Hand-over after the visit to the diamond growers

They grow diamond on 150 mm wafers and want a complete microwave plasma CVD reactor in one cabinet: generator, pumps, gas, cooling circuits and controls. Small reactors don't cover their wafer.

**Process**
- At least 20 kW of microwave power. The site may use the 915 MHz and 2.45 GHz industrial bands.
- 100 to 200 mbar, wafer at 800 to 1100 °C, up to 8 standard litres of gas a minute, mostly hydrogen.
- Five gases or more, each on a 1/4 inch face-seal inlet.
- 0.00001 mbar between runs.
- Layers up to 5 mm thick. The growing face must stay at one height in the plasma.
- At least six lines of sight to the wafer, for pyrometer and cameras.

**Handling**
- The wafer is changed after every run, by hand, 1.0 to 1.3 m above the floor. Changing it must not upset the microwave tuning.

**Room**
- At most 1600 wide, 1800 deep and 2900 mm high with doors shut, knobs and fittings included, site hoses and cables not.
- At most 1100 kg dry.

**Site services, all from behind except the main extract**
- 400 V three-phase with neutral and earth, 63 A.
- Chiller: up to 80 l/min at 4 bar and 20 °C, 32 mm hoses.
- Compressed air at 6 bar, and nitrogen.
- Pump exhaust on a KF25 flange.
- Extract of 600 m³/h through a 160 mm duct from above, and a second extract duct of 63 mm from behind.

**Safety**
- Leakage under 5 mW/cm² at 50 mm from any surface.
- Opening any door stops microwaves and process gas. So does leaking hydrogen.

**Business**
- We expect to sell ten a year. Build cost should stay under 350,000 euros, so there is no money for tooling that only pays at hundreds.

# The design

Heights are in mm above the floor.

## What the process and the site demand

1. **Power.** I choose a 25 kW generator, so that losses in the feed don't eat the 20 kW. The whole machine is rated at 36 kW: 36,000 / (1.73 × 400) = 52 A, within 63 A. Even 50 l/min of water carries 36 kW away with a rise of 10 K.
2. **Gas.** 8 standard l/min is 0.48 m³/h, or 4.9 m³/h at 100 mbar. A dry scroll pump of 17 m³/h copes. It can't reach 0.00001 mbar, so a 70 l/s turbo pump opens to the chamber between runs.

## A plasma as wide as the wafer

3. **915 MHz.** A plasma ball is roughly half a wavelength across: 61 mm at 2.45 GHz, 164 mm at 915 MHz. Only the second can cover 150 mm, and with little to spare.
4. **A quartz jar inside an air-filled cavity.** Evacuating the whole cavity would put π × 0.348² × 100,000 = 38 kN on its lid, and the moving tuners in it would need vacuum seals. A jar 400 across with a 6 wall sees only 0.1 × 200 / 6 = 3.3 MPa, in compression. Bending where the wall meets the rim adds tension, which must be worked out before release. PTFE rings keep its ground rim off the metal.
5. **Cavity length.** The lower barrel has a bore of 520, the upper one 696. In the TM01 pattern half a guide wavelength is 187 in the lower and 176 in the upper. From base to short that gives 196/187 + 347/176 = 3.0 half waves, with a field peak at the wafer. Quartz, probe and plasma shift this, so the short slides 40 each way.
6. **Moving the short.** The feed occupies the axis, so a central screw is out. Four separate motors could fall out of step and jam the disc. One stepper therefore turns four bronze nuts by a single chain, and four M12 screws rise through them. Their lead angle of about 3 degrees holds the short without a brake.

## Twenty kilowatts through a shallow cabinet

7. **The generator stands behind, the feed comes from above.** Isolator (530) and tuner (400) laid level behind the transition would put the generator's back 1430 behind the axis. With 478 in front that makes 1908, over the 1800 allowed. Stood upright on the magnetron head they fit. The price is height.
8. **Matching.** WR975 guide has a wavelength of 437, so three tuning stubs stand a quarter of it, 109, apart. A doorknob leads into a coaxial line of 44 in 100, which is 60 × ln(100/44) = 49 ohm. The probe also adjusts, over 108.

## Wafer in and out from below

9. **A load chamber under the deck.** Loading from above means lifting lid, short and upper barrel, over 70 kg, and tuning again. Instead the stage sinks 240. The holder's top then lies at 1119, inside a port open from 1075 to 1185, and short, probe and stubs stay as set.
10. **Lift.** The bellows' mean diameter is 59, so vacuum pulls with 0.1 × π/4 × 59² = 273 N. The moving parts weigh about 20 kg. The servo gives 2π × 1.27 / 0.005 × 0.9 = 1400 N through a ball screw. A ball screw runs back, so the motor has a brake.
11. **Thick layers.** The stage sinks as the diamond grows. Its side stays on the contact spring in the base for 15 mm.
12. **Heat.** The stage top is water-cooled copper, which would chill the wafer. Three graphite pads hold a 180 molybdenum holder 0.75 above it. With hydrogen at 0.35 W/mK, 0.35 × 0.0254 × 800 / 0.00075 = 9.5 kW crosses the gap at a difference of 800 K. This is an estimate, to be tested.

## Air through the walls, microwaves not

13. **Jar cooling.** Two fans blow into the upper barrel, and the air leaves by 108 holes low in the lower one. An estimated 220 m³/h takes 3 kW with a rise of 41 K.
14. **Openings.** A round hole far below cutoff loses about 32 dB per diameter of depth. The fan screens (11 bore, 30 deep) give 87 dB and the shortest sight tubes (20 bore, 80 long) 128 dB. The jar vents, 10 bore in a 10 wall, give only 32 dB. The cabinet therefore becomes a second screen: bare brushed sheet, stepped lips over most of the front doors' gaps and mesh in the windows. Gaps near half a wave, 164, or longer hardly screen. The roof is therefore one sheet, 1346 x 1494, as two would leave a seam of 1, almost 1000 long. Its opening over the probe, 160 x 144, has a flat cover on a welded frame 12 high, which clears the knob by 6; eight screws hold it, at most 88 apart. The cable entry under the control box, 350 x 110, has an aluminium plate with a conductive gasket, as a plastic one would let microwaves through.
15. **Hydrogen.** If all 0.48 m³/h leaked, the 600 m³/h extract would hold it at 0.08%, against a lower explosive limit of 4%. Detectors sit in the roof and in the gas box, which has the 63 duct to itself. There the same leak would reach 4% if the duct drew only 0.48 / 0.04 = 12 m³/h; what it draws I have to ask the site before release. Door switches, detectors, water and air flow all act on the contactor and the gas valves by wire. The gas valves sit behind the flow controllers, so a leak at the hydrogen inlet would go on, and no controller holds it to 0.48 m³/h. A second valve, normally shut, must go ahead of that inlet, on the same pilot air, with an orifice that lets little more than 0.48 m³/h through. The orifice's bore depends on the site's hydrogen pressure, which I have to ask for; the valve's place and the way of its air hose are to be worked out.

## Under a tonne, ten a year

16. **Aluminium cavity.** It conducts well, and the upper barrel weighs about 34 kg. In stainless steel it would weigh about 100.
17. **Frame of slotted aluminium profile.** A welded steel frame would need a fixture, machining and paint. Profile is only sawn, drilled and tapped.
18. **Deck, 20 thick.** Taking 250 kg in the middle of a 760 span, and only the 786 of width beside the hole, the stress is 9 MPa and the sag 0.6. The bolted base stiffens it further.

## Making

- Barrels, lid, short, base: 6061, turned, then milled. Rolled rings spare most of the chips for the barrels. Castings would need patterns.
- Panels, doors, trays, boxes: 5052 sheet, cut by laser and folded where needed.
- Waveguide: sawn 6063 tube with milled flanges, welded.
- Chamber and vacuum pipes: 304L, welded and electropolished. Stage: copper on 316L, brazed, so that no loose water joint lies in vacuum.
- Jar: flame-worked quartz with a lapped rim.
- Bought: generator, isolator, pumps, valves, gauges, flow controllers, motors, ball screw, rails, chain, hinges, castors and switchgear.

## Assembly

1. Frame, castors, drip tray, deck.
2. Base; load chamber from below; bellows and lift; stage from above.
3. Gas ring, lower barrel, jar and its clamp.
4. Upper barrel, then the lid with short and chain, built aside.
5. Service plate, pumps and valves.
6. Magnetron head, isolator, tuner, guide, coaxial line, probe. Shims under the head take up the height.
7. Control box, roof, cover over the probe, front doors.
8. Hoses, cables, control door, remaining panels.

## Check against the brief

- Power: met, 25 kW at the generator; loss in the feed to be tested.
- 150 mm wafer: the holder's pocket takes it; whether the plasma covers it, to be tested. 800 to 1100 °C and 100 to 200 mbar: to be tested.
- Gas flow of 8 l/min: met by the pump's rating.
- Five gases: met, six channels. Six sights: met, eight.
- 0.00001 mbar: to be tested.
- 5 mm layers: met, 15 mm of sinking in contact.
- Loading height: met, port middle at 1130. Tuning undisturbed: met.
- Width: met, 1411 from castor to stop button. Depth: met, 1611 from handles to tuning knobs fully out. Height: met, 2624 over the hydrogen detector.
- Mass: met by estimate, 950 kg; to be weighed.
- Mains: met, 52 A. Water: heat balance met, the split between six circuits to be tested.
- Air, nitrogen, exhaust and extract connections: met. Chiller connections: met, two nipples for 32 mm hose at the back.
- Leakage: missed as long as the extract collar and the other openings, edges and slits named below stand open, then to be tested. Stop on open door: provided, to be tested. Stop on hydrogen: missed for leaks ahead of the gas valves, otherwise provided, to be tested.
- Cost: not costed; all parts and labour must be priced against the 350,000 euros before release. Profile frame, laser-cut sheet, catalogue units and the absence of castings serve it.

Trade-offs I accept:
- The jar vents lean on the cabinet as second screen, and that screen has weak spots, among them the short extract collar, a window of 200 x 32 for the gas inlets in the lower back panel, the fan's opening of 114 in the top of the control box, panel edges with screws up to 1310 apart, a slit of 22 in the floor behind the front rail, cables that can lead microwaves through the plate under the control box, and slits of 2 to 3 without lips at the front doors' hinges, above the lower doors and round the control door. The collar and all these openings, edges and slits get metal covers or conductive gaskets before the leakage test, which decides whether that is enough. The covers over extract, gas inlets and fan are perforated; their drag is to be worked out, as is the gaskets' push against the front doors' magnetic catches and against the panels between their screws. The cover over the probe hides its knob, so it is screwed on and comes off only with the microwaves stopped.
- Changing the jar means lifting off the upper barrel. With lid and short that is over 70 kg, so a floor crane must take them out; its reach and headroom are to be worked out.
- One door of each front pair covers the other, so it opens first and shuts last.
- The water wets both aluminium and copper, so it needs an inhibitor. Whether the site's chiller may carry one is still to be asked.

## Microwaves and hydrogen still find a way out

The covers and gaskets for the extract collar and the other openings, edges and slits, the second hydrogen valve with its orifice and the crane aren't in the model that follows. The first three hold up release, and so do the crane's reach and headroom, as the frame may have to change for them; the crane itself must stand ready before the upper barrel and the lid first go in, at assembly.

design.py (build123d, millimetres) builds the pieces and their assembly, and ends with product, the parts list, where each made piece names the folder of its shop programs. Its other words: bodies: what moves as one, the first standing still; joins: how the copies of a body hold; joints: a tree, each at 0 in the pose drawn; stops: copies that meet at the end of a range; couples: gears, screws, belts and cables; springs: their two ends; order: each copy with the way it comes from, and how far; show: about six seconds of the product at work; yearly: how many are made in a year; spec: the ratings, loads, sizes and flows of such a product; drives: what moves each axis; tools: tool points with their payload; harnesses: wires and cables with their ends, holds and runs, cut to length. Part 1 of 10:

FILE: design.py
"""Microwave plasma CVD diamond reactor, 915 MHz, 25 kW: a tuned cavity round a quartz bell jar, in a screened cabinet.

The origin lies on the floor under the reactor's axis; the doors face -y. Azimuths count from +x."""
import math
from collections import defaultdict
from contextlib import contextmanager

from build123d import *


X, Y, Z = Vector(1, 0, 0), Vector(0, 1, 0), Vector(0, 0, 1)
SIDES = (-1, 1)
CUT = Mode.SUBTRACT

# Threads and screws
PITCH = {3: 0.5, 4: 0.7, 5: 0.8, 6: 1, 8: 1.25, 10: 1.5, 12: 1.75}
CLEAR = {3: 3.4, 4: 4.5, 5: 5.5, 6: 6.6, 8: 9, 10: 11}
CAP_HEAD = {3: 5.5, 4: 7, 5: 8.5, 6: 10, 8: 13}
BUTTON_HEAD = {4: 7.6, 5: 9.5, 6: 10.5, 8: 14, 10: 17.5}
NUT = {4: (7, 3.2), 5: (8, 4.7), 6: (10, 5.2), 10: (16, 8.4)}  # across flats, height
G18, G18_PITCH = 9.73, 0.907  # G1/8 ports
G14, G14_PITCH = 13.16, 1.337  # G1/4 ports
G1, G1_PITCH = 33.25, 2.309  # G1 ports
CORD, GROOVE_W, GROOVE_DEEP = 5.3, 6.6, 4.1  # large O-rings, squeezed 23%
SEAL_SHIFT = (GROOVE_W - CORD) / 2  # a vacuum seal lies on the inner wall of its groove
PRESS = 0.02  # seats of pins are so much under size
SLIP = 0.05  # a shaft that is pushed in by hand, or brazed, is so much under size
WELD_SEAT = 3  # a tube stands so deep in the recess that centres it for welding
CONTACT_PRESS = 0.2  # contact strips are drawn so far into what they press on
SPIGOT = 2  # height of the rims that centre bolted rings
STOP_PIN = 4

# Frame
BAR = 40  # slot 8 profile
LIP, SLOT_DEEP, CORE, END_THREAD_L = 4.5, 12.25, 6.8, 25
KEY_HOLE = 6  # lets a key reach an end screw
WIDTH, HEIGHT, FLOOR_GAP = 1350, 2530, 100
FRONT = -440
BACK = 1060
SIDE = WIDTH / 2
INSIDE = SIDE - BAR
POST_X, FRONT_Y, BACK_Y = SIDE - BAR / 2, FRONT + BAR / 2, BACK - BAR / 2
BOTTOM_Z, TOP_Z = FLOOR_GAP + BAR / 2, HEIGHT - BAR / 2
SIDE_LENGTH = BACK - FRONT - 2 * BAR
DECK_TOP, DECK_T, DECK_CORNER = 1322, 20, 4
BEAM_TOP = DECK_TOP - DECK_T
BEAM_Z = BEAM_TOP - BAR  # middle of the 40 x 80 beams under the deck
SILL_Z = FLOOR_GAP + BAR
PROFILES = {"Post": (HEIGHT - BAR - FLOOR_GAP, 1), "Side post": (HEIGHT - BAR - BEAM_TOP, 1), "Top rail": (WIDTH, 1), "Roof beam": (WIDTH, 2), "Cross rail": (2 * INSIDE, 1),
            "Deck beam": (2 * INSIDE, 2), "Sill": (SIDE_LENGTH, 2), "Side beam": (SIDE_LENGTH, 2), "Roof rail": (SIDE_LENGTH, 1)}  # length, cells of 40
DECK_BEAM_Y, DECK_Y, DECK_HOLE = 380, 422, 480
DECK_SCREWS = [(x, s * DECK_BEAM_Y) for x in (-560, 560) for s in SIDES]
DECK_EARTH_Y, DECK_EARTH_X = -411, (595, 610)  # for the earth wires of the lower and the upper doors
FLOOR_RAILS = (47.5, 262.5, 560, 960)  # under the feet of pump and generator
STEP_RAIL_Y = -300  # under the front of the tray, where a fitter steps in
ROOF_RAILS = (-POST_X, -200, 100, POST_X)  # the second leaves room for the probe's hoses
ROOF_BEAM_Y, ROOF_BEAM_SINK = 210, 15
SIDE_POST_Y = 365
CASTOR_D, CASTOR_W, CASTOR_SWIVEL = 72, 62, 60  # swivel head, hood; the front wheels trail so many degrees toward the back
WHEEL_D, WHEEL_W, WHEEL_TRAIL, WHEEL_LIFT = 63, 28, 42, 2  # the wheel hangs free once the pad is down
CASTOR_PAD_D, CASTOR_PAD_X = 52, -11
TRAY_T, TRAY_RIM = 3, 25
TRAY_TOP = FLOOR_GAP + BAR + TRAY_T
TRAY = (2 - INSIDE, INSIDE - 2, FRONT + BAR + 22, BACK - BAR + 22)

# Panels and doors
SHEET = 2
ROOF_GAP = (-80, 80, -120, 24)  # over the probe and its knob
PROBE_FRAME_W, PROBE_FRAME_H = 15, 12  # round that gap; it lifts the cover clear of the knob
PROBE_COVER_SCREWS = [(x, y) for x in (-87.5, 0, 87.5) for y in (-127.5, -48, 31.5) if (x, y) != (0, -48)]  # well under half a wave apart
DETECTOR, DETECTOR_D, DETECTOR_H, DETECTOR_FLUTES = (-465, -370), 35, 92, 12  # hydrogen detector in the roof
SENSOR_D, SENSOR_PITCH, SENSOR_STUD_L, SENSOR_HOLE, SENSOR_L, SENSOR_H = 20, 1.5, 16, 20.5, 60, 72  # gas and air-flow sensors: M20 stud, reach into the air, housing
ROOF_DUCT, ROOF_DUCT_D, ROOF_DUCT_H = (-430, -190), 156, 45  # the site draws 600 m3/h past the detector; the bore is below cutoff
BRACKET_Y, BRACKET_DROP = ROOF_DUCT[1] + 105, 32  # holds an air-flow switch under the duct
ROOF_SCREW_Y = (-340, 310, 960)
DOOR_OPEN = 47
DOOR_H, DOOR_DEEP, DOOR_NEAR, DOOR_FAR = 1164, 15, 3, 633  # near and far edge from the hinge line
UPPER_DOOR_Z, LOWER_DOOR_Z = 1905, 725
HINGE_PITCH, LOWER_HINGE_Z = 375, 735
HINGE_H, HINGE_LEAF, HINGE_T, HINGE_HOLES = 48, 32, 6, (20, 12.5)
HINGE_BAR_W, HINGE_BAR_T, HINGE_BAR_L = 25, 6, 2 * HINGE_PITCH + 50  # inside each door, it takes the screws of the hinges
STRIP_T, RIDGE_H, COVER_RISE, FLAT_STRIP_W = 1.5, 5, 2, 12  # the doors' stepped borders; the strips on the hinge side and on top of the lower doors are flat
LAP_W, LAP_END, SHORT_LAP_END, COVER_END = 42, 618, 600, INSIDE + 12  # ends from the hinge line; a cover strip reaches over the other door's edge
LAP_SECTION = [(0, 0), (12, 0), (19, RIDGE_H), (29, RIDGE_H), (LAP_W, 0)]  # across, height; the lip comes down on the frame
EDGE_SECTION = [(590, 0), (599, 0), (606, RIDGE_H), (614, RIDGE_H), (621, 0), (DOOR_FAR, 0)]
UPPER_COVER_SECTION = [(SHORT_LAP_END, 0), (609, 0), (616, RIDGE_H), (626, RIDGE_H), (634, COVER_RISE), (COVER_END, COVER_RISE)]
LOWER_COVER_SECTION = [(LAP_END, 0), (628, 0), (636, COVER_RISE), (COVER_END, COVER_RISE)]
UPPER_STRIP, LOWER_STRIP = (1351, 2463), (166, LOWER_DOOR_Z + DOOR_H / 2 - FLAT_STRIP_W)  # ends of the hinge and edge strips, between the level strips
UPPER_COVER, LOWER_COVER = (UPPER_DOOR_Z - DOOR_H / 2, HEIGHT - BAR + 7), (LOWER_STRIP[0] - LAP_W, LOWER_DOOR_Z + DOOR_H / 2)
HANDLE_U, HANDLE_PITCH, LOWER_HANDLE_Z = 535, 90, 720
WINDOW, WINDOW_BORDER = 100, 14
LEFT_WINDOW, RIGHT_WINDOW = (414, 1837), (495, 1589)  # from the hinge line, height
PAD_T = 6  # carries strike and switch key
CATCH_U, SWITCH_U = 300, 215  # from the hinge line
DOOR_STUD_U, DOOR_STUD_Z = 70, (1170, 1400)  # earth studs inside the lower and the upper doors
POST_COVER_L, RAIL_COVER_L = 1000, 480  # over the door switches' cables
CONTROL_DOOR_H, CONTROL_DOOR_Z = 1182, 1896

# Base and bell jar; heights in the base count from its underside
BASE_R, BASE_T = 340, 30
BASE_TOP = DECK_TOP + BASE_T
BASE_BOLTS = (322, 8, 22.5)  # radius, count, first azimuth
THERMOSTAT_AZIMUTH, THERMOSTAT_Z, THERMOSTAT_SCREWS = 305, 6, (18, 2, 0)
THERMOSTAT_FLAT = [(-35, -15), (35, -15), (35, 7), (-35, 7)]
STAGE_R, STAGE_GAP = 100, 2
OUTLETS, OUTLET_D = (125, 12, 15), 14
GAS_AZIMUTH, GAS_BORE, GAS_BORE_Z, PLENUM_R = 128, 4.6, 12, 160  # the bore passes between the tapped holes
NOZZLES, NOZZLE_D, NOZZLE_INLET_D = (PLENUM_R, 12), 1, 3
GAS_RING_R, GAS_RING_T, GAS_RING_SCREWS = (141, 170), 8, (148, 6, 0)
BASE_WATER_R, BASE_WATER_DEEP = (202, 228), 18
COVER_T, CHANNEL_GAP, CHANNEL_PORT = 8, 10, 16  # a water channel and its ports end so many degrees from its dam
JAR_R, JAR_WALL, JAR_H, JAR_RIM_R, JAR_RIM_T = 200, 6, 290, 215, 12
JAR_SEAL_R, JAR_SCREWS, CUSHION_T, JAR_CLAMP_T = 203, (242, 8, 22.5), 2, 20
JAR_SEAT_R, JAR_SEAT_T = (JAR_R - JAR_WALL - 1, JAR_RIM_R + 1), 1  # soft rings beside the seal keep the quartz off the metal
GAS_JOINT_R, GAS_JOINT_HOLE = 385, 90  # room in the deck for spanner and weld head

# Cavity
LOWER_R, LOWER_BORE_R, FOOT_R, FOOT_T = 270, 260, 304, 12
FOOT_SCREWS = (294, 12, 15)
SEAL_AIR = (291, 329)  # azimuths at which air enters under the foot to cool the jar's rim
AIR_DUCT_W, AIR_DUCT_H, AIR_NOTCH_D, AIR_NOTCH_H = 7, 3, 8, 17
STEP_Z, STEP_T, STEP_R = 1538, 10, 375
STEP_SCREWS = (362, 12, 25)
FOOT_GASKET_R, STEP_GASKET_R, RF_GASKET_W, RF_GASKET_DEEP = 267, 352, 4, 2  # contact gaskets carry the wall current across the bolted joints
JAR_VENT_D, JAR_VENT_Z = 10, (1405, 1419, 1433)  # the jar's air leaves low down, by holes far below cutoff
JAR_VENTS = [middle + 3 * (k - 5.5) for middle in (55, 155, 228) for k in range(12)]
AIR_PROBE, AIR_PROBE_H = (322, 163), 75  # radius and azimuth of the thermal switch in that air
UPPER_R, UPPER_BORE_R, UPPER_FLANGE_T, UPPER_TOP = 360, 348, 19, 2000
UPPER_Z = STEP_Z + STEP_T
HOIST_Z = 1976  # two M10 for hoist rings, above the short's highest place
PILLARS, PILLAR_R, PILLAR_D = (36, 144, 216, 324), 322, 20
PILLAR_FLATS = (17, 30, 44)  # across, from, to
STUD_L, STUD_RELIEF = 13, 2.5  # M8 ends of pillars, and of what stands on the short
UPPER_HOOPS, UPPER_HOOP_D = (1577, 1757, 1854, 1951), 18
LOWER_HOOPS, LOWER_HOOP_D = (1367, 1386, 1502), 14
HOOP_WALL, HEADER_W, HEADER_T, HEADER_END = 2, 64, 34, 10  # the headers stand at the back
HEADER_BORE, HEADER_FEED_D = 11.8, 8
AIM_Z = 1360  # every port looks at the wafer
PORT_PLATE, PORT_PLATE_T, PORT_HOLES, PORT_FLAT, PORT_D, PORT_BORE = 84, 8, 64, 4, 26, 20
UPPER_PORTS = dict(r=UPPER_R, rise=42.5, length=80, azimuths=(65, 115, 245, 295))
LOWER_PORTS = dict(r=LOWER_R, rise=17.5, length=142, azimuths=(7, 112, 187, 277))
PORT_BOSS_D, PORT_BOSS_T, PORT_ROOT_D, PORT_ROOT_L = 68, 4, 46, 45
SEAT_CORNER = 4.5  # of the pockets in which plates sit on the barrels
PORT_THREAD_L, PORT_PITCH, CAP_DEEP = 8, 1, 6  # M26 x 1
FAN_Z, FAN_HOLES, SCREEN, SCREEN_T, SCREEN_HOLES, SCREEN_FLAT = 1667, 105, 124, 30, (30, 112), 6
SCREEN_CELL_D, SCREEN_OPENING = 11, 100
PLENUM_T, PLENUM_BORE = 25, 116  # it lets the air reach the cells behind the fan's hub

# Lid and sliding short
LID_T, LID_LIP, LID_SCREWS = 20, 5, (354, 8, 22.5)
LID_TOP = UPPER_TOP + LID_LIP
SHORT_Z, SHORT_T, SHORT_TRAVEL = 1895, 20, 40  # the TM013 mode, which peaks on the wafer, lies at 915 MHz near mid travel
SHORT_TOP = SHORT_Z + SHORT_T
SHORT_WATER_R, SHORT_WATER_DEEP = (180, 206), 15
SLEEVE_R, SLEEVE_TOP = 64, 2160
FINGER_PRESS = 1  # free, the short's fingers stand so far beyond the bore, which has a lead-in for them
LEAD_PITCH, LEAD_D = 380, 12  # the four lead screws stand on a square
LEAD_L, LEAD_THREAD_L, LEAD_RELIEF = 130, 106, 4
POST_D, POST_FLATS = 16, (13, 4, 16)  # the foot of a lead screw, and the home switch's target: flats across, from, to
LEAD_BEARING = (17, 35, 10)  # bore, outside and width of bearing 6003
LEAD_SEAT_D, LEAD_HOLE_D = LEAD_BEARING[1] - PRESS / 2, 30  # M7
NUT_D, NUT_HUB_D, NUT_BORE, NUT_THREAD_L, NUT_FLATS, NUT_END_PLAY = 22, 20, 13, 24, (18, 22, 30), 0.3
CHAIN_Z, CHAIN_PITCH, CHAIN_ROLLER, TEETH = 2044, 9.525, 6.35, 15  # 06B-1
SPROCKET_R = CHAIN_PITCH / 2 / math.sin(math.pi / TEETH)
SPROCKET_T, SPROCKET_L, HUB_HOLE_Z = 5.3, 25, 14
BRIDGE_H, BRIDGE_T, BRIDGE_BORE, BRIDGE_FEET = 50, 5, 17, [(14, -45), (14, 45)]
TUNING_MOTOR, MOTOR_STAND_H, MOTOR_FEET = (-107, 107), 65, [(-48, -30), (-48, 30), (48, 0)]
DEPTH_ROD, DEPTH_ROD_D, DEPTH_ROD_TOP = (157, -180), 10, 2106
TICKS, TICK_DEEP = [LID_TOP - SHORT_TOP + z for z in range(-SHORT_TRAVEL, SHORT_TRAVEL + 1, 5)], 0.3  # read against the lid
DEPTH_FLATS = (8, TICKS[0] - 10, TICKS[-1] + 10)  # across, from, to
STOP_PINS = (TICKS[-1] + STOP_PIN / 2, TICKS[0] - LID_T - STOP_PIN / 2)  # across the depth rod, above and below the lid
PURGE_TEE = (247, -200)
HOME_SENSOR, SENSOR_REACH, SENSOR_GAP = (-260, 0), 25, 1.5  # the switch trips 2.5 before the upper stop
TARGET_H = LID_TOP - SENSOR_REACH - SENSOR_GAP - SHORT_TOP - SHORT_TRAVEL
RISER_H, RISER_D, RISER_BORE, RISER_SEAT_D = 135, 20, 11, 16

# Waveguide: WR975 with CPR975 flanges
GUIDE_W, GUIDE_H, GUIDE_WALL, GUIDE_CORNER = 254, 130, 3.175, 3
GUIDE_Z = 2333
GUIDE_TOP, GUIDE_BOTTOM = GUIDE_Z + GUIDE_H / 2, GUIDE_Z - GUIDE_H / 2
FLANGE_W, FLANGE_H, FLANGE_T, BOLT_PITCH, BOLT_EDGE = 336.6, 212.7, 16, 50.8, 19.05
GUIDE_BOLTS = ([(s * (FLANGE_W / 2 - BOLT_EDGE), k * BOLT_PITCH) for k in (-1.5, 1.5, -0.5, 0.5) for s in SIDES]
               + [(k * BOLT_PITCH, s * (FLANGE_H / 2 - BOLT_EDGE)) for k in range(-2, 3) for s in SIDES])
WELD_CHAMFER = 2
GUIDE_END, END_PLATE_T = -100, 4
GUIDE_JOINTS = (101, 351, 601)  # behind transition, black section and straight
DROP_Y, BEND_CORNER, BEND_MITRE = 780, 85, 22.5  # the guide turns down to the generator
TUNER_TOP = GUIDE_Z - (DROP_Y - GUIDE_JOINTS[2])
TUNER_L, STUB_PITCH, STUB_D, STUB_BOSS_H, STUB_TRAVEL = 400, 109, 48, 66, 20  # a quarter of the guide wavelength apart
STUB_THREAD_PITCH, STUB_BORE, PLUNGER_D, STUB_LEDGE, STUB_THREAD_L, STUB_TOP = 2, 32, 44, 10, 50, 96
STUB_Y, STUB_SHOULDER, STUB_PIN_Z = DROP_Y + GUIDE_H / 2, STUB_LEDGE + STUB_TRAVEL, STUB_TOP - 8
TUNER_Z = TUNER_TOP - TUNER_L
TUNER_RISE = GUIDE_Z - BEND_CORNER - TUNER_Z
STUB_Z = [TUNER_TOP - TUNER_L / 2 + k * STUB_PITCH for k in (-1, 0, 1)]
SPINDLE_D, SPINDLE_START, SPINDLE_SHOULDER = 16, STUB_TOP - 24, BACK - STUB_Y - STUB_TRAVEL  # a spindle leads through the back panel, which stops its shoulder
TUNING_KNOB_Z, TUNING_KNOB_H, TUNING_PIN_Z = BACK - STUB_Y + STUB_TRAVEL + 5, 28, 7
ISOLATOR_L, LOAD_ARM_Z = 530, 305  # the head under it passes below the back middle rail
HEAD_TOP = TUNER_Z - ISOLATOR_L
DETECTOR_HOLE = 10
PURGE_PORT, PURGE_HOLE = (62, 2350), 6  # y and z on the transition's right wall
PURGE_VALVE, PURGE_VALVE_WAY, PURGE_VALVE_L = (220, -25, 2258), (-2, 5, 8), 42  # in the hose from the lid
HANGER_W, HANGER_T, HANGER_BOTTOM, HANGER_FOOT = 490, 4, 2222, 40
HANGER_SLOT = 17  # takes up the height of the stack on the generator

# Coaxial feed and probe
COAX_R, COAX_BORE_R, COAX_FLANGE_R, COAX_FLANGE_T, COAX_BOSS_T = 58, 50, 78.5, 14, 12
COAX_BOLTS = (68.25, 6, 0)
COAX_END, COAX_CONTACT = 2060, (3, 9)  # the sliding contact lies at the mouth of the gap to the sleeve
SPIDER_R, SPIDER_T, SPIDER_PROUD, SPIDER_HOLE = 54, 8, 3, 14  # the probe's guide also centres the coaxial line on its boss
PROBE_D, PROBE_TIP, PROBE_TRAVEL = 44, 1740, 108
KNOB_R, KNOB_H = 92, 80  # the doorknob
YOKE = (-78, 78, -90, 23)
YOKE_T = 20
PROBE_SCREW = (34, -62)
KEEPER_D, KEEPER_PITCH, KEEPER_L, KEEPER_HEAD, COLLAR_T = 16, 1, 10, (20, 3), 4  # it holds the screw's collar in the doorknob
KEEPER_BORE, SPANNER_HOLE, KNOB_BORE, KNOB_PIN = 8.1, 2.5, 6, 2
PROBE_WALL, PROBE_QUILL_D, YOKE_RISE_D, YOKE_BORE = 2, 12, 9, 8
PROBE_RETURN_Y = -14
YOKE_PORTS = (4, -18)  # y on the yoke's left side

# Generator
HEAD_FEET = [(s * 235, y) for s in SIDES for y in FLOOR_RAILS[2:]]
HEAD_HALF, HEAD_FRONT, HEAD_SOCKET_X = 220, -250, 120
SHIM_T, FOOT_HOLE, FOOT_WASHER_D, FOOT_WASHER_T = 3, 14, 25, 3  # shims and wide holes set the head to the waveguide once the coax is centred in the short
HEAD_Z = TRAY_TOP + SHIM_T
SUPPLY_X, SUPPLY_HALF, SUPPLY_FRONT, SUPPLY_H, SUPPLY_SOCKET_X = 450, 140, -290, 800, -40
GENERATOR_SOCKETS = (700, 600)  # high voltage; filament, magnet and fan
LOAD_PORTS = [Vector(x, 0, LOAD_ARM_Z - 85) for x in (-535, -495)]
POWER_TAPS = [(Vector(60, -GUIDE_H / 2 - 10, 110), -Y), (Vector(-400, -GUIDE_H / 2 - 10, LOAD_ARM_Z), -Y),
              (Vector(-340, 0, LOAD_ARM_Z - GUIDE_W / 2 - 10), -Z)]  # the circulator parts the waves: forward in its input arm; reflected in its load arm, for the board and for the head
DETECTOR_SOCKET = Vector(-HEAD_HALF - 13, -40, 980)  # on the magnetron head
SUPPLY_FEET = [(SUPPLY_X + s * 155, y) for s in SIDES for y in FLOOR_RAILS[2:]]

# Vacuum flanges: outside, recess, tube, bore
KF = {16: (30, 17.2, 20, 16), 25: (40, 26.2, 28, 24)}
RING_WEB = 3.9  # between the faces of a KF or ISO joint
ISO_BOLTS = (55, 4, 45)  # ISO-F63
CF_R, CF_T, CF_BOLTS, CF_HOLE, CF_GAP = 57, 17.5, (46.1, 8, 22.5), 8.4, 0.7  # CF63
CF_RECESS_R, CF_RECESS, KNIFE_R, KNIFE_DEEP, KNIFE_FLANK = 41.25, 1.2, 38.6, 0.65, 1.5

# Load chamber under the deck
CHAMBER_R, CHAMBER_WALL, CHAMBER_FLANGE_R, CHAMBER_FLANGE_T, CHAMBER_SEAL_R = 150, 6, 190, 16, 160
CHAMBER_BOLTS = (175, 12, 15)
CHAMBER_Z, CHAMBER_FLOOR_T = 1010, 24
NECK_PLAY, NECK_END = 0.2, 93  # the load neck passes through the shell, to so far from the axis
LOAD_Z, LOAD_W, LOAD_H, LOAD_CORNER, LOAD_FACE = 1130, 220, 110, 16, 190
LOAD_FLANGE_W, LOAD_FLANGE_H, LOAD_T, LOAD_SEAL = 290, 146, 20, 10
DOVETAIL_W, DOVETAIL_ANGLE, DOVETAIL_ENTRY = 7, 76, 8  # the groove's mouth is narrower than the cord; the cutter enters at the top
LOAD_HINGE_X, LOAD_BOLT_X, LOAD_LUG_H, LOAD_OPEN = -155, 157, 40, 190
LOAD_PIN, LOAD_EYE, FORK_GAP = 8, 8.5, 9.2  # the play in the eyes lets the door settle on its seal
TURBO_Z, TURBO_FACE, TURBO_TUBE_D, KF_FACE = 1200, 215, 76, 180
KF_PORTS = {"process": (25, 180, 1065), "pressure": (16, 0, 1180), "base pressure": (25, 0, 1065), "vent": (16, 90, 1180), "relief": (16, 130, 1058)}  # size, azimuth, height

STAGE_TOP, STAGE_T, STAGE_FLOOR_T, STAGE_RANGE = 1350, 50, 12, (-240, 10)
HOLDER_D, HOLDER_T, HOLDER_SINK, GAS_GAP = 180, 10, 1.5, 0.75  # an even gas gap under the holder keeps the wafer at growth heat
FOIL_D, FOIL_T, FOILS = 8, 1.5, (84, 3, 90)  # three pads in pockets set the gap
FORK_GROOVE, FORK_GROOVE_R, FORK_T, FORK_L = (2.5, 7), 84, 4, 330  # the loading fork takes the holder by a groove in its rim
TWEEZER_D, TWEEZER_Y, TWEEZER_DEEP = 8, -71, 2
WAFER_D, WAFER_POCKET = 150, 0.5
HOLDER_Z = STAGE_TOP - HOLDER_SINK + GAS_GAP
BAFFLE_Z, BAFFLE_T = 1327, 4
STEM_D, STEM_BORE, STEM_END_D, STEM_END, QUILL_D, QUILL_END = 40, 26, 36, 880, 16, 826
STEM_THREAD_D, STEM_PITCH, STEM_THREAD_L = 33, 1.5, 14  # the seals pass over it
STEM_SEAL_BORE, STEM_SEAL_CORD = 35.5, 3
BELLOWS_D, BELLOWS_BORE, BELLOWS_PLY, BELLOWS_FOLDS, BELLOWS_FREE = 72, 46, 0.13, 96, 250
WELD_LIP, LIP_RELIEF, LIP_DEEP = 0.8, 2, 4  # a groove behind the lip matches the flange to the thin diaphragm
BELLOWS_FOOT_Z, BELLOWS_FOOT_T, BELLOWS_SCREWS = 910, 20, (45, 4, 45)
BELLOWS_Z, BELLOWS_TOP = BELLOWS_FOOT_Z + BELLOWS_FOOT_T, CHAMBER_Z - CF_GAP - CF_T
WATER_HEAD_R, WATER_HEAD_FLATS, WATER_HEAD_END, WATER_HEAD_PORTS = 28, 50, 800, (814, 846)

# Lift
COLUMN_W, COLUMN_Y, COLUMN_T, COLUMN_END, LIFT_HEAD_T = 200, 130, 25, 505, 20
COLUMN_TOP, COLUMN_MID = CHAMBER_Z - LIFT_HEAD_T, COLUMN_Y + COLUMN_T / 2
LIFT_BOLTS, COLUMN_BOLT_X, SERVO_PLATE_X = (160, 140), (-70, 0, 70), (-48, 48)
LIFT_DOWELS, DOWEL_D, DOWEL_L = (80, 2, 0), 6, 20
CHEEK_T, CHEEK_SCREWS = 10, [(-40, 1000), (40, 1000), (COLUMN_MID, 930), (COLUMN_MID, 790)]  # y, z
RAIL_X, RAIL_Z, RAIL_L, RAIL_H, RAIL_W, RAIL_SHOULDER = 75, 760, 400, 30, 20, 3.5
BALL_NUT_SEAT, SERVO_SEAT, RACE_D = 28.05, 50.05, 19
RAIL_HOLES, RUNNER_HOLES = [60 * k for k in range(-3, 4)], (32, 36)
CARRIAGE_T, WING_T = 50, 25
CARRIAGE_Z = BELLOWS_FOOT_Z - CARRIAGE_T
BALL_Y, BALL_LEAD, BALL_ENDS = COLUMN_Y - 25, 5, (590, 940)
BALL_NUT_HOLES = [polar(19, a + b) for a in (0, 180) for b in (-45, 0, 45)]
FIXED_SUPPORT_HOLES, FREE_SUPPORT_HOLES = [(s * 23, z) for s in SIDES for z in (-8, -21)], [(s * 23, 10) for s in SIDES]  # BK12, BF12
STOP_X, STOP_Z = 42, (CARRIAGE_Z + STAGE_RANGE[0] - CAP_HEAD[8] / 2, BELLOWS_FOOT_Z + STAGE_RANGE[1] + CAP_HEAD[8] / 2)
LIMIT_Z = (CARRIAGE_Z + STAGE_RANGE[0] + 2, BELLOWS_FOOT_Z + STAGE_RANGE[1] - 2, BELLOWS_FOOT_Z - 18)  # down, up, and while the stage closes the cavity
SERVO_PLATE_T, SERVO_HOLES, SERVO_SOCKET, ENCODER_SOCKET = 12, (35, 4, 45), 96, 124

# Pumping
THROTTLE_L, GATE_T, HOSE_L = 50, 70, 250
ANGLE_VALVE = {16: (40, 36, 143), 25: (50, 43, 167)}  # axis to each face, body, overall
BACKING_REACH, BACKING_DEEP = 76, 109  # the turbo's backing flange from its axis and from its inlet
CLAW_BOLT_X, CLAW_H = 7.5, RING_WEB + 19
PUMP_H, PUMP_EXHAUST_Y, PUMP_TRACK, PUMP_PAD_T = 290, 90, 250, 6
PUMP_X = -(KF_FACE + THROTTLE_L + ANGLE_VALVE[25][0] + 2 * RING_WEB)  # its inlet lies under the process valve
PUMP_FEET = [(PUMP_X + s * PUMP_TRACK / 2, y) for s in SIDES for y in FLOOR_RAILS[:2]]
PUMP_TOP = TRAY_TOP + PUMP_PAD_T + PUMP_H
FORELINE_END, FORELINE_TOP = PUMP_TOP + HOSE_L + 2 * RING_WEB, KF_PORTS["process"][2] - ANGLE_VALVE[25][0] - RING_WEB
BACKING_TOP = Vector(-TURBO_FACE - GATE_T - BACKING_DEEP - 2 * RING_WEB, BACKING_REACH + RING_WEB + ANGLE_VALVE[16][0], TURBO_Z - ANGLE_VALVE[16][0] - HOSE_L - 2 * RING_WEB)
BRANCH_Z, EXHAUST_Z = 770, 600
STUB_L = KF_FACE - CHAMBER_R
RELIEF_Y, RELIEF_HOLE, BURST_DISC_L, HOSE_TAIL_L = 343, 20.1, 70, 45  # the burst disc blows into the exhaust line

# Service plate at the back, with gas, water, air and exhaust
SERVICE_T, SERVICE_EDGE, SERVICE_END = 6, -250, 230
SERVICE_BACK = BACK - BAR
SERVICE_Y = SERVICE_BACK - SERVICE_T
SERVICE_SCREWS = [(-POST_X, 280), (-POST_X, 720), (-POST_X, 1160), (-560, BEAM_TOP - BAR / 2), (-300, BEAM_TOP - BAR / 2)]
GAS_X, GAS_Z, GAS_W, GAS_H, GAS_T, GAS_SCREWS = -510, 970, 210, 240, 30, (180, 216)
GAS_HEADER_D, GAS_HEADER_DEEP, GAS_CROSSING_D, C_SEAL_D, C_SEAL_DEEP = 6, 17.5, 3.2, 7.4, 0.6
RETAINER_T = 0.08  # the foil that carries a valve's two seals
STICKS = [30.5 * (k - 2.5) for k in range(6)]  # hydrogen, methane, nitrogen, oxygen, argon, spare
METER_V, VALVE_V, METER_PORTS, SIDE_PORT, MOUNT_PITCH = 0, -80, 92, 7.75, 21.8  # controller, then shut-off valve; MFC down port, surface mount 1.125
INLET_V = METER_V + METER_PORTS / 2
GAS_PILLARS = [(0, s * GAS_SCREWS[1] / 2) for s in SIDES]
GAS_COVER, GAS_NOTCH = (-120, 235, -160, 230), (-90, 110, 40)
GAS_SENSORS = {"Gas box detector": (110, 110), "Air-flow switch": (0, 28)}  # in the cover's top: from the manifold's middle, and before the plate
GAS_COVER_DEEP = GAS_T + STEP_Z - BASE_TOP + SHEET
GAS_DUCT, GAS_DUCT_D, DUCT_SCREWS, COLLAR_FLANGE_T = (GAS_X, GAS_Z + 165), 60, (42, 2, 0), 4
FACE_SEAL_D, FACE_SEAL_PITCH, CONNECTOR_L, GASKET_T, GLAND_L, GAS_TUBE_D = 14.29, 1.411, 24, 0.7, 28, 6.35  # face seal 1/4
SPOT_FACE = 22  # round an O-ring port
GAS_PORT_DEEP, PORT_SEAT_D, PORT_SEAT_DEEP, PORT_SEAT_ANGLE = 11.5, 15.7, 2.5, 12  # thread and O-ring seat, SAE J1926-1 size 6
INLET_L = {"Filter connector": 80, "Long filter connector": 110}  # in turn, so that spanners reach each joint outside the back panel
GAS_LINE_R = 505  # where the line turns toward the base
WATER_X, WATER_Z, WATER_BAR, WATER_L, WATER_SCREWS = (-560, -430), 330, 50, 270, (27.5, 2, 45)  # supply, return
WATER_CORNER, WATER_BORE, WATER_BORE_L, G1_L = 2, 25, WATER_L - 14, 21
G1_FACE_D, G1_FACE_DEEP, NIPPLE_STUD_L, NIPPLE_SEAL = 41, 1, 18, (34, 2, 1.5)  # ISO 1179 port; bore and cord of the O-ring, depth of its groove
FLOW_SOCKET = 26  # from a flow switch's axis: it turns past its neighbour
BRANCHES = [45 + 40 * k for k in range(6)]
HUB_L, HUB_H, HUB_SCREWS = 250, 22, [(8, 65), (-8, 225)]  # the flow switches' junction box on the return manifold
PILOT_X, PILOT_Z, PILOT_SCREWS = GAS_X, 700, (96, 2, 0)
PILOT_HALF, PILOT_BASE, PILOT_H = 42, 14, 48
STATIONS = [(STICKS[1] - STICKS[0]) / 2 * (k - 5) for k in range(11)]  # every other one serves the gas valve above it
NITROGEN_INLETS = [(-345, 700), (-345, 530)]  # for venting; for the pump's ballast, which keeps air from the hydrogen in pump and exhaust
BALLAST_PORT = (-58, 198, 222)
EXHAUST_SCREWS, PIPE_COLLAR_T = (31, 2, 90), 4
SERVICE_WINDOWS = [(GAS_X - 100, GAS_X + 100, GAS_Z + INLET_V - 16, GAS_Z + INLET_V + 16)]
SERVICE_PORTS = [(x, WATER_Z, 50) for x in WATER_X] + [(PUMP_X, EXHAUST_Z, 46), (*GAS_DUCT, 68), (PILOT_X, PILOT_Z, 30), *((*inlet, 24) for inlet in NITROGEN_INLETS)]

# Control box behind the door in the right side; u runs to the back and v up from its middle
BOX_W, BOX_H, BOX_DEEP, BOX_T, BOX_FLANGE = 630, 1160, 220, 3, 40
BOX_Y, BOX_Z = (SIDE_POST_Y + BACK_Y) / 2, 1906
BOX_SCREWS = (BACK_Y - SIDE_POST_Y, 900)
BOX_FAN_Z = 110
ENTRY_U, ENTRY_W, ENTRY_D, ENTRY_SCREWS = -85, 350, 110, (370, 90)  # cable entry in the box's floor
ENTRY_X = 510
GROMMETS = {"drives": (530, 460, 15.5), "right": (500, 510, 12), "vacuum": (540, 565, 18.5), "generator": (545, 610, 5.5), "service": (540, 655, 13.5), "cavity": (480, 700, 16.5), "earth": (530, 775, 7.5)}  # x, y, bore
MAINS_D, GLAND_D, GLAND_PITCH, GLAND_H = 22.5, 32, 1.5, 34  # 5 x 16 mm2 in M32
BOX_GLANDS = {"mains": (500, 940), "generator": (470, 865)}  # x, y
MAINS_INLET = (BOX_GLANDS["mains"][0], 1170)  # x, z in the lower back panel
WALL_LANES, WALL_TIES = {"air": 450, "cables": 560}, (1420, 1580, 1740, 1900)  # tie bridges in the box's back
BOX_STUDS, DOOR_LOOP = [(560, 1800), (590, 1560)], (600, 2200)  # x, z on the wall by the hinges
GUARD_TIE = (605, 915)  # x, y under the box's top, for the door switch's lead
PLATE_W, PLATE_H, PLATE_T, PLATE_GAP, PLATE_SCREWS = 580, 1040, 3, 12, (550, 1000)
PLATE_TIES = [(u, 420) for u in (130, 230)]
DIN_L, DIN_H, DIN_U, DIN_SCREW_U, DIN_START = 450, 7.5, -20, 210, -240
DIN_ROWS = {260: ["Controller", "Input module", "Input module", "Output module", "Stepper drive", "Safety relay", "Computer"],
            0: ["Pump relay", "Breaker", "Breaker", "Breaker", "Low-voltage supply", "Battery module", "Fuse module"],
            -300: ["Terminal row", "Board carrier", "Neutral block", "Earth block", "Contactor"]}
DIN_SIZES = {"Controller": (130, 100, 70, 18, 3), "Input module": (45, 100, 70, 8, 2), "Output module": (45, 100, 70, 8, 2), "Computer": (82, 130, 120, 2, 1),
             "Safety relay": (45, 100, 115, 8, 3), "Low-voltage supply": (85, 125, 128, 8, 1), "Battery module": (120, 125, 120, 12, 1), "Fuse module": (72, 90, 80, 9, 3),
             "Stepper drive": (30, 110, 85, 4, 3), "Contactor": (72, 114, 130, 4, 4), "Breaker": (35.6, 85, 68, 2, 1), "Pump relay": (18, 85, 68, 2, 1),
             "Terminal row": (148.8, 100, 72, 24, 5), "Neutral block": (25, 80, 68, 2, 3), "Earth block": (50, 80, 68, 4, 3), "End bracket": (9.5, 46, 30, 0, 0)}  # along the rail, across, deep; clamps in a tier, tiers
CLAMP_Z, TIER_PITCH = 30, 8  # the middle of a device's clamps above the rail
DUCT_W, LOWER_DUCT_W, DUCT_H, DUCT_WALL, DUCT_GAP = 40, 80, 80, 1.5, 32
DUCT_V, SIDE_DUCT_U = (130, -150), DIN_U - DIN_L / 2 - DUCT_W / 2
TERMINAL_GROUPS = 3  # the row's wires go up in so many bunches
BOARD_W, BOARD_H, BOARD_T, BOARD_Z, CARRIER_WALL = 120, 72, 1.6, 14, 2
CARRIER_W = BOARD_W + 2 * CARRIER_WALL
BOARD_SOCKETS = {"J1": (-25, 1, ["+24V", "0V", "LOOP1C", "LOOP1D", "LOOP2C", "LOOP2D"]), "J2": (30, 1, ["FORWARD", "REFLECTED", "H2", "TRIPPED", "0V"]),
                 "J3": (-28, -1, ["VCC", "0V", *(f"FLOW{k + 1}" for k in range(len(BRANCHES)))]), "J4": (8, -1, ["VCC", "0V", "H2"]),
                 "J5": (30, -1, ["FORWARD", "0V"]), "J6": (45, -1, ["REFLECTED", "0V"])}  # x, upper or lower edge, nets
MAIN_BREAKER, BREAKER_SCREWS = (245, -300), [(-12.5, -45), (12.5, 45)]
BREAKER_SHAFT = BOX_DEEP + BAR - BOX_T - PLATE_GAP - PLATE_T - 8  # it reaches the handle in the door
SERVO_DRIVE, DRIVE_SCREWS = (SIDE_DUCT_U - 3, -310), [(0, -78), (0, 78)]
TOUCH_PANEL, TOUCH_CUT, TOUCH_SCREWS = (350, 1670), (396, 291), (414, 280)  # from the hinge line, height
STOP_BUTTON, DOOR_LOCK = (HANDLE_U, 1440), (600, UPPER_DOOR_Z)
SWITCH_HANDLE = (BACK - BAR - BOX_Y - MAIN_BREAKER[0], BOX_Z + MAIN_BREAKER[1])
CONTROL_VENT = (290, 1400)

# Trays, to which cables and hoses are tied
TRAY_FLANGE, LANE, TIE_BASE_H = 15, 25, 6
RISER_LANES = dict(zip(("cables", "air", "probe", "short", "walls", "isolator"), range(445, 600, LANE)))  # y on the left side
RISER_Y, RISER_END, RISER_TIES = (424, 592), 740, range(780, 2500, 150)
RISER_SCREWS = [(457.5, BEAM_Z - BAR / 2), (557.5, BEAM_Z + BAR / 2), (507.5, TOP_Z)]
BEAM_BACK = DECK_BEAM_Y + BAR / 2
CROSS_LANES = dict(zip(("vacuum", "air", "service", "cavity", "walls"), range(1095, 1200, LANE)))  # heights under the back deck beam
RUNGS, RUNG_W, CROSS_END = range(-520, 300, 160), 40, 1055
CROSS_SCREWS = [(x, BEAM_Z - BAR / 2) for x in (-520, -120, 280)]

# Screen panels: u is x on roof and back and y on the sides
SIDE_SCREW_Y, BACK_SCREW_X = (-270, 310, 890), (-220, 220)
UPPER_SCREW_Z, LOWER_SCREW_Z = (1700, 2100), (500, 900)
JOINT_Z = BEAM_TOP - BAR / 2  # slot of the back middle rail, and upper slot of the side beams
PANELS = {
    "Roof": dict(u0=2 - SIDE, u1=SIDE - 2, v0=FRONT + 4, v1=BACK - 2, windows=[ROOF_GAP],
                 ports=[(*DETECTOR, SENSOR_HOLE), (*ROOF_DUCT, ROOF_DUCT_D)],
                 holes=[(x, y, False) for x in ROOF_RAILS for y in ROOF_SCREW_Y]),
    "Upper left panel": dict(u0=FRONT + 4, u1=BACK - 2, v0=BEAM_Z + 1, v1=HEIGHT - 2,
                             holes=[(y, z, True) for y in SIDE_SCREW_Y for z in (JOINT_Z, TOP_Z)] + [(y, UPPER_DOOR_Z, False) for y in (FRONT_Y, BACK_Y)]),
    "Upper right panel": dict(u0=FRONT + 4, u1=SIDE_POST_Y + 16, v0=BEAM_Z + 1, v1=HEIGHT - 2,
                              holes=[(0, z, True) for z in (JOINT_Z, TOP_Z)] + [(y, z, False) for y in (FRONT_Y, SIDE_POST_Y) for z in UPPER_SCREW_Z]),
    "Lower side panel": dict(u0=FRONT + 4, u1=BACK - 2, v0=FLOOR_GAP + 4, v1=BEAM_Z - 1, vents=[(100, 330)],
                             holes=[(y, z, True) for y in SIDE_SCREW_Y for z in (BOTTOM_Z, JOINT_Z - BAR)] + [(y, 660, False) for y in (FRONT_Y, BACK_Y)]),
    "Upper back panel": dict(u0=2 - SIDE, u1=SIDE - 2, v0=JOINT_Z - 10, v1=HEIGHT - 2, ports=[(0, z, SPINDLE_D + 8) for z in STUB_Z],
                             holes=[(x, z, True) for x in BACK_SCREW_X for z in (JOINT_Z, TOP_Z)] + [(s * POST_X, z, False) for s in SIDES for z in UPPER_SCREW_Z]),
    "Lower back panel": dict(u0=2 - SIDE, u1=SIDE - 2, v0=FLOOR_GAP + 4, v1=JOINT_Z - 11, vents=[(0, 1000), (460, 800)], windows=SERVICE_WINDOWS, ports=[*SERVICE_PORTS, (*MAINS_INLET, GLAND_D + 0.5)],
                             holes=[(x, BOTTOM_Z, True) for x in BACK_SCREW_X] + [(s * POST_X, z, False) for s in SIDES for z in (*LOWER_SCREW_Z, 1210)]),
}


# ---- Features that many pieces share; each works on the part being built ----

def at(point, up=Z, along=None):
    """A place with its z toward up and its x toward along."""
    up = Vector(up).normalized()
    along = Vector(along) if along is not None else X if abs(up.Z) > 0.999 else Z.cross(up)
    return Plane(origin=point, x_dir=along, z_dir=up).location


def polar(r, azimuth, z=0):
    return Vector(r * math.cos(math.radians(azimuth)), r * math.sin(math.radians(azimuth)), z)


def circle(r, count, start=0, z=0):
    return [polar(r, start + 360 * k / count, z) for k in range(count)]


def square(pitch_x, pitch_y, z=0):
    return [Vector(i * pitch_x / 2, j * pitch_y / 2, z) for i in SIDES for j in SIDES]


def block(x0, x1, y0, y1, z0, z1, mode=Mode.ADD):
    with Locations(((x0 + x1) / 2, (y0 + y1) / 2, (z0 + z1) / 2)):
        Box(abs(x1 - x0), abs(y1 - y0), abs(z1 - z0), mode=mode)


def disc(d, z0, z1, mode=Mode.ADD):
    with Locations((0, 0, (z0 + z1) / 2)):
        Cylinder(d / 2, abs(z1 - z0), mode=mode)


def rods(d, starts, way, length, mode=Mode.ADD):
    with Locations(*[at(p, way) for p in starts]):
        Cylinder(d / 2, length, align=(Align.CENTER, Align.CENTER, Align.MIN), mode=mode)


def drill(d, mouths, way, depth):
    rods(d, mouths, way, depth, CUT)


def pointed(d, mouths, way, depth):
    """Holes that end in the drill's point."""
    for mouth in mouths:
        turned((0, 0), (d / 2, 0), (d / 2, depth), (0, depth + 0.3 * d), place=at(mouth, way), mode=CUT)


def tap(d, mouths, way, depth, pitch=None):
    """Blind threads: the core drill goes three pitches further."""
    pitch = pitch or PITCH[d]
    drill(d, mouths, way, depth)
    drill(round(d - pitch, 1), mouths, way, depth + 3 * pitch)


def o_ring_port(mouths, way, depth):
    """9/16-18, SAE J1926-1."""
    r = PORT_SEAT_D / 2
    tap(FACE_SEAL_D, mouths, way, depth, FACE_SEAL_PITCH)
    for mouth in mouths:
        turned((0, 0), (r, 0), (r - PORT_SEAT_DEEP * math.tan(math.radians(PORT_SEAT_ANGLE)), PORT_SEAT_DEEP), (0, PORT_SEAT_DEEP), place=at(mouth, way), mode=CUT)


def lifting_eyes(feet):
    """M10 eye bolts, as they come on a heavy bought unit."""
    rods(25, feet, Z, 8)
    with Locations(*[at(Vector(foot) + Z * 22, X) for foot in feet]):
        Torus(17.5, 5)


def counterbore(d, mouths, way, depth, sink=None):
    drill(CLEAR[d], mouths, way, depth)
    drill(CAP_HEAD[d] + 1, mouths, way, sink or d + 0.5)


def countersink(d, mouths, way, depth):
    drill(CLEAR[d], mouths, way, depth)
    with Locations(*[at(p, way) for p in mouths]):
        Cone(1.12 * d, 0.5 * d, 0.62 * d, align=(Align.CENTER, Align.CENTER, Align.MIN), mode=CUT)


def outline(points, plane=Plane.XY, radius=0):
    with BuildSketch(plane, mode=Mode.PRIVATE) as sketch:
        with BuildLine():
            Polyline(*points, close=True)
        make_face()
        if radius:
            fillet(sketch.vertices(), radius)
    return sketch.sketch


def prism(points, plane, length, radius=0, mode=Mode.ADD):
    extrude(outline(points, plane, radius), amount=length, dir=plane.z_dir, mode=mode)


def slab(x0, x1, y0, y1, z0, z1, radius, mode=Mode.ADD):
    """A block with its upright corners rounded."""
    prism([(x0, y0), (x1, y0), (x1, y1), (x0, y1)], Plane.XY.offset(z0), z1 - z0, radius, mode)


def hexagon(flats, start, way, length, mode=Mode.ADD):
    prism([(p.X, p.Y) for p in circle(flats / math.sqrt(3), 6)], Plane(at(start, way)), length, mode=mode)


def turned(*profile, place=Location(), mode=Mode.ADD):
    """Revolves (r, z) points about the z of a place."""
    plane = Plane(place)
    section = outline(profile, Plane(origin=plane.origin, x_dir=plane.x_dir, z_dir=-plane.y_dir))
    revolve(section, Axis(plane.origin, plane.z_dir), mode=mode)


def ring(r0, r1, z0, z1, mode=Mode.ADD):
    turned((r0, z0), (r1, z0), (r1, z1), (r0, z1), mode=mode)


def stud_end():
    """(r, z) of an M8 stud with its chamfer and relief, under a shoulder on z = 0."""
    return [(0, -STUD_L), (3.1, -STUD_L), (4, 0.9 - STUD_L), (4, -STUD_RELIEF), (3.1, -STUD_RELIEF), (3.1, 0)]


def spanner_flats(across, z0, z1):
    for s in SIDES:
        block(s * across / 2, s * across, -across, across, z0, z1, CUT)


def fold(start, end, out, up, leg, t):
    """A square flange, inside radius t, on the edge start to end of a flat's outer face; leg is its outside height."""
    start, end = Vector(start), Vector(end)
    with BuildSketch(Plane(origin=start, x_dir=out, z_dir=Vector(out).cross(up)), mode=Mode.PRIVATE) as section:
        with BuildLine():
            CenterArc((0, 2 * t), 2 * t, -90, 90)
            Polyline((2 * t, 2 * t), (2 * t, leg), (t, leg), (t, 2 * t))
            CenterArc((0, 2 * t), t, -90, 90)
            Line((0, t), (0, 0))
        make_face()
    extrude(section.sketch, amount=(end - start).length, dir=(end - start).normalized())


def tie_slots(places, deep, across=15):
    """A bridge for a cable tie at each place; the cable lies along its x."""
    with Locations(*[place * Pos(0, s * across / 2) for place in places for s in SIDES]):
        Box(10, 4, 2 * deep, mode=CUT)

def pan(x0, x1, y0, y1, leg, t):
    """A sheet on z = 0 with four flanges folded up; sizes are outside, the corners are notched."""
    a, b, c, d = x0 + 2 * t, x1 - 2 * t, y0 + 2 * t, y1 - 2 * t
    block(a, b, c, d, 0, t)
    for start, end, out in (((a, c), (a, d), -X), ((b, c), (b, d), X), ((a, c), (b, c), -Y), ((a, d), (b, d), Y)):
        fold(start, end, out, Z, leg, t)


# ---- Standard parts ----

def make_cap_screw(d, length):
    with BuildPart() as screw:
        turned((0, -length), (d / 2, -length), (d / 2, 0), (CAP_HEAD[d] / 2, 0), (CAP_HEAD[d] / 2, d), (0, d))
        hexagon(0.8 * d, (0, 0, d), -Z, 0.55 * d, CUT)
    return screw.part


def make_foot_screw():
    with BuildPart() as screw:
        add(make_cap_screw(6, 25))
        disc(FOOT_WASHER_D, -FOOT_WASHER_T, 0)
    return screw.part


def make_button_screw(d, length):
    r, h = BUTTON_HEAD[d] / 2, 0.55 * d
    with BuildPart() as screw:
        with BuildSketch(Plane.XZ):
            with BuildLine():
                Polyline((0.45 * r, h), (0, h), (0, -length), (d / 2, -length), (d / 2, 0), (r, 0), (r, 0.15 * h))
                ThreePointArc((r, 0.15 * h), (0.77 * r, 0.66 * h), (0.45 * r, h))
            make_face()
        revolve(axis=Axis.Z)
        hexagon(0.62 * d, (0, 0, h), -Z, 0.6 * h, CUT)
    return screw.part


def make_sunk_screw(d, length):
    with BuildPart() as screw:
        turned((0, -length), (d / 2, -length), (d / 2, -0.62 * d), (1.12 * d, 0), (0, 0))
        hexagon(0.65 * d, (0, 0, 0), -Z, 0.4 * d, CUT)
    return screw.part


def make_set_screw(d, length):
    with BuildPart() as screw:
        turned((0, -length), (d / 2 - 0.6, -length), (d / 2, 0.6 - length), (d / 2, 0), (0, 0))
        hexagon(d / 2, (0, 0, 0), -Z, 0.45 * d, CUT)
    return screw.part


def make_nut(d):
    with BuildPart() as nut:
        hexagon(NUT[d][0], (0, 0, 0), Z, NUT[d][1])
        disc(d, 0, NUT[d][1], CUT)
    return nut.part


def make_pin(d, length):
    with BuildPart() as pin:
        disc(d, 0, length)
        chamfer(pin.edges().filter_by(GeomType.CIRCLE), 0.3)
    return pin.part


def make_sleeve(bore, outside, length):
    with BuildPart() as sleeve:
        ring(bore / 2, outside / 2, 0, length)
    return sleeve.part


def make_o_ring(r, cord=CORD, gland=GROOVE_DEEP):
    """At its free size, in the middle of a gland of that height on z = 0; r is the radius of the cord's middle."""
    with BuildPart() as seal:
        with Locations((0, 0, gland / 2)):
            Torus(r, cord / 2)
    return seal.part


def make_contact_ring(root, tip, height):
    """Spring strip 0.3 thick, rolled to an open ring: its edges sit at radius root, and its crown presses at radius tip."""
    t = math.copysign(0.3, root - tip)
    with BuildPart() as strip:
        turned((root, 0), (tip, 0.3 * height), (tip, 0.7 * height), (root, height), (root, height - 0.3), (tip + t, 0.7 * height - 0.2), (tip + t, 0.3 * height + 0.2), (root, 0.3))
        block(0, root + tip, -0.5, 0.5, 0, height, CUT)
    return strip.part


def make_contact_gasket(r):
    """The same strip, lying in a face groove whose floor is z = 0."""
    w, h = RF_GASKET_W / 2, RF_GASKET_DEEP + CONTACT_PRESS
    with BuildPart() as strip:
        turned((r - w, 0), (r - 0.4 * w, h), (r + 0.4 * w, h), (r + w, 0), (r + w - 0.3, 0), (r + 0.4 * w - 0.2, h - 0.3), (r - 0.4 * w + 0.2, h - 0.3), (r - w + 0.3, 0))
    return strip.part


def make_hammer_nut():
    """Slot 8, M6, turned and tight; the slot runs along x and the profile's face lies on z = 0.

    Its clip bears on the slot's floor and clamps it against the lips, so it stays in an upright slot while a panel is laid over it"""
    with BuildPart() as nut:
        prism([(-9.5, -LIP), (-9.5, -7), (-7, -9.5), (7, -9.5), (9.5, -7), (9.5, -LIP)], Plane.YZ.offset(-3.9), 7.8)
        with BuildSketch() as plan:
            Rectangle(7.8, 19)
            fillet([v for v in plan.vertices() if v.X * v.Y > 0], 3.5)
        extrude(amount=-10, mode=Mode.INTERSECT)
        disc(7.8, -LIP, 2.2 - LIP)
        disc(6, -10, 0, CUT)
        for s in SIDES:
            prism([(s * 7, -9.5), (s * 6.5, -9.5), (s * 3.5, -SLOT_DEEP), (s * 4, -SLOT_DEEP)], Plane.YZ.offset(-3), 6)  # the clip's legs as they sit; free, they reach 1 deeper
    return nut.part


def make_push_fitting(tube):
    """Straight, G1/4; the hexagon seats on z = 0."""
    with BuildPart() as fitting:
        turned((3.75, -7), (G14 / 2, -7), (G14 / 2, 0), (8.4, 0), (8.4, 21), (7, 21), (7, 22), (8.4, 22), (8.4, 24), (tube / 2 - 2, 24), (tube / 2 - 2, 3), (3.75, 3))
        hexagon(17, (0, 0, 0), Z, 3)
        disc(7.5, 0, 3, CUT)
    return fitting.part


# ---- Frame ----

def profile(length, cells=1, tapped=(8, 8)):
    """A slotted 40 x 40 or 40 x 80 bar along z from 0, its long side along y, its cores tapped at the ends."""
    cores = [(0, BAR * (k - (cells - 1) / 2)) for k in range(cells)]
    half = [(BAR / 2 + 1, 4.1), (BAR / 2 - LIP, 4.1), (BAR / 2 - LIP, 10), (12.5, 10), (BAR / 2 - SLOT_DEEP, 5.25)]
    with BuildSketch(mode=Mode.PRIVATE) as section:
        RectangleRounded(BAR, BAR * cells, 3)
        with Locations(*[Pos(*c) * Rot(0, 0, a) for c in cores for a in (0, 180)], Pos(*cores[0]) * Rot(0, 0, -90), Pos(*cores[-1]) * Rot(0, 0, 90)):
            Polygon(*half, *[(u, -v) for u, v in half[::-1]], align=None, mode=CUT)
        with Locations(*cores):
            Circle(CORE / 2, mode=CUT)
        with GridLocations(BAR - 10, BAR * cells - 10, 2, 2):
            Circle(2.75, mode=CUT)
        if cells == 2:
            Polygon((17, -7.5), (17, 7.5), (11, 7.5), (5.5, 13), (-5.5, 13), (-11, 7.5), (-17, 7.5), (-17, -7.5), (-11, -7.5), (-5.5, -13), (5.5, -13), (11, -7.5), align=None, mode=CUT)
    extrude(section.sketch, amount=length)
    for d, z, way in zip(tapped, (0, length), (Z, -Z)):
        tap(d, [(*c, z) for c in cores], way, END_THREAD_L)


def make_post():
    heights = [z + s * BAR / 2 - FLOOR_GAP for z in (SILL_Z, BEAM_Z) for s in SIDES]
    with BuildPart() as post:
        profile(*PROFILES["Post"], tapped=(12, 8))
        drill(KEY_HOLE, [(0, -BAR / 2, z) for z in heights], Y, BAR)
        drill(KEY_HOLE, [(-BAR / 2, 0, z) for z in (heights[0], heights[-1])], X, BAR)
    return post.part


def make_rail(length, cells=1, tapped=(8, 8)):
    with BuildPart() as rail:
        profile(length, cells, tapped)
    return rail.part


def make_cross_rail():
    return make_rail(*PROFILES["Cross rail"])
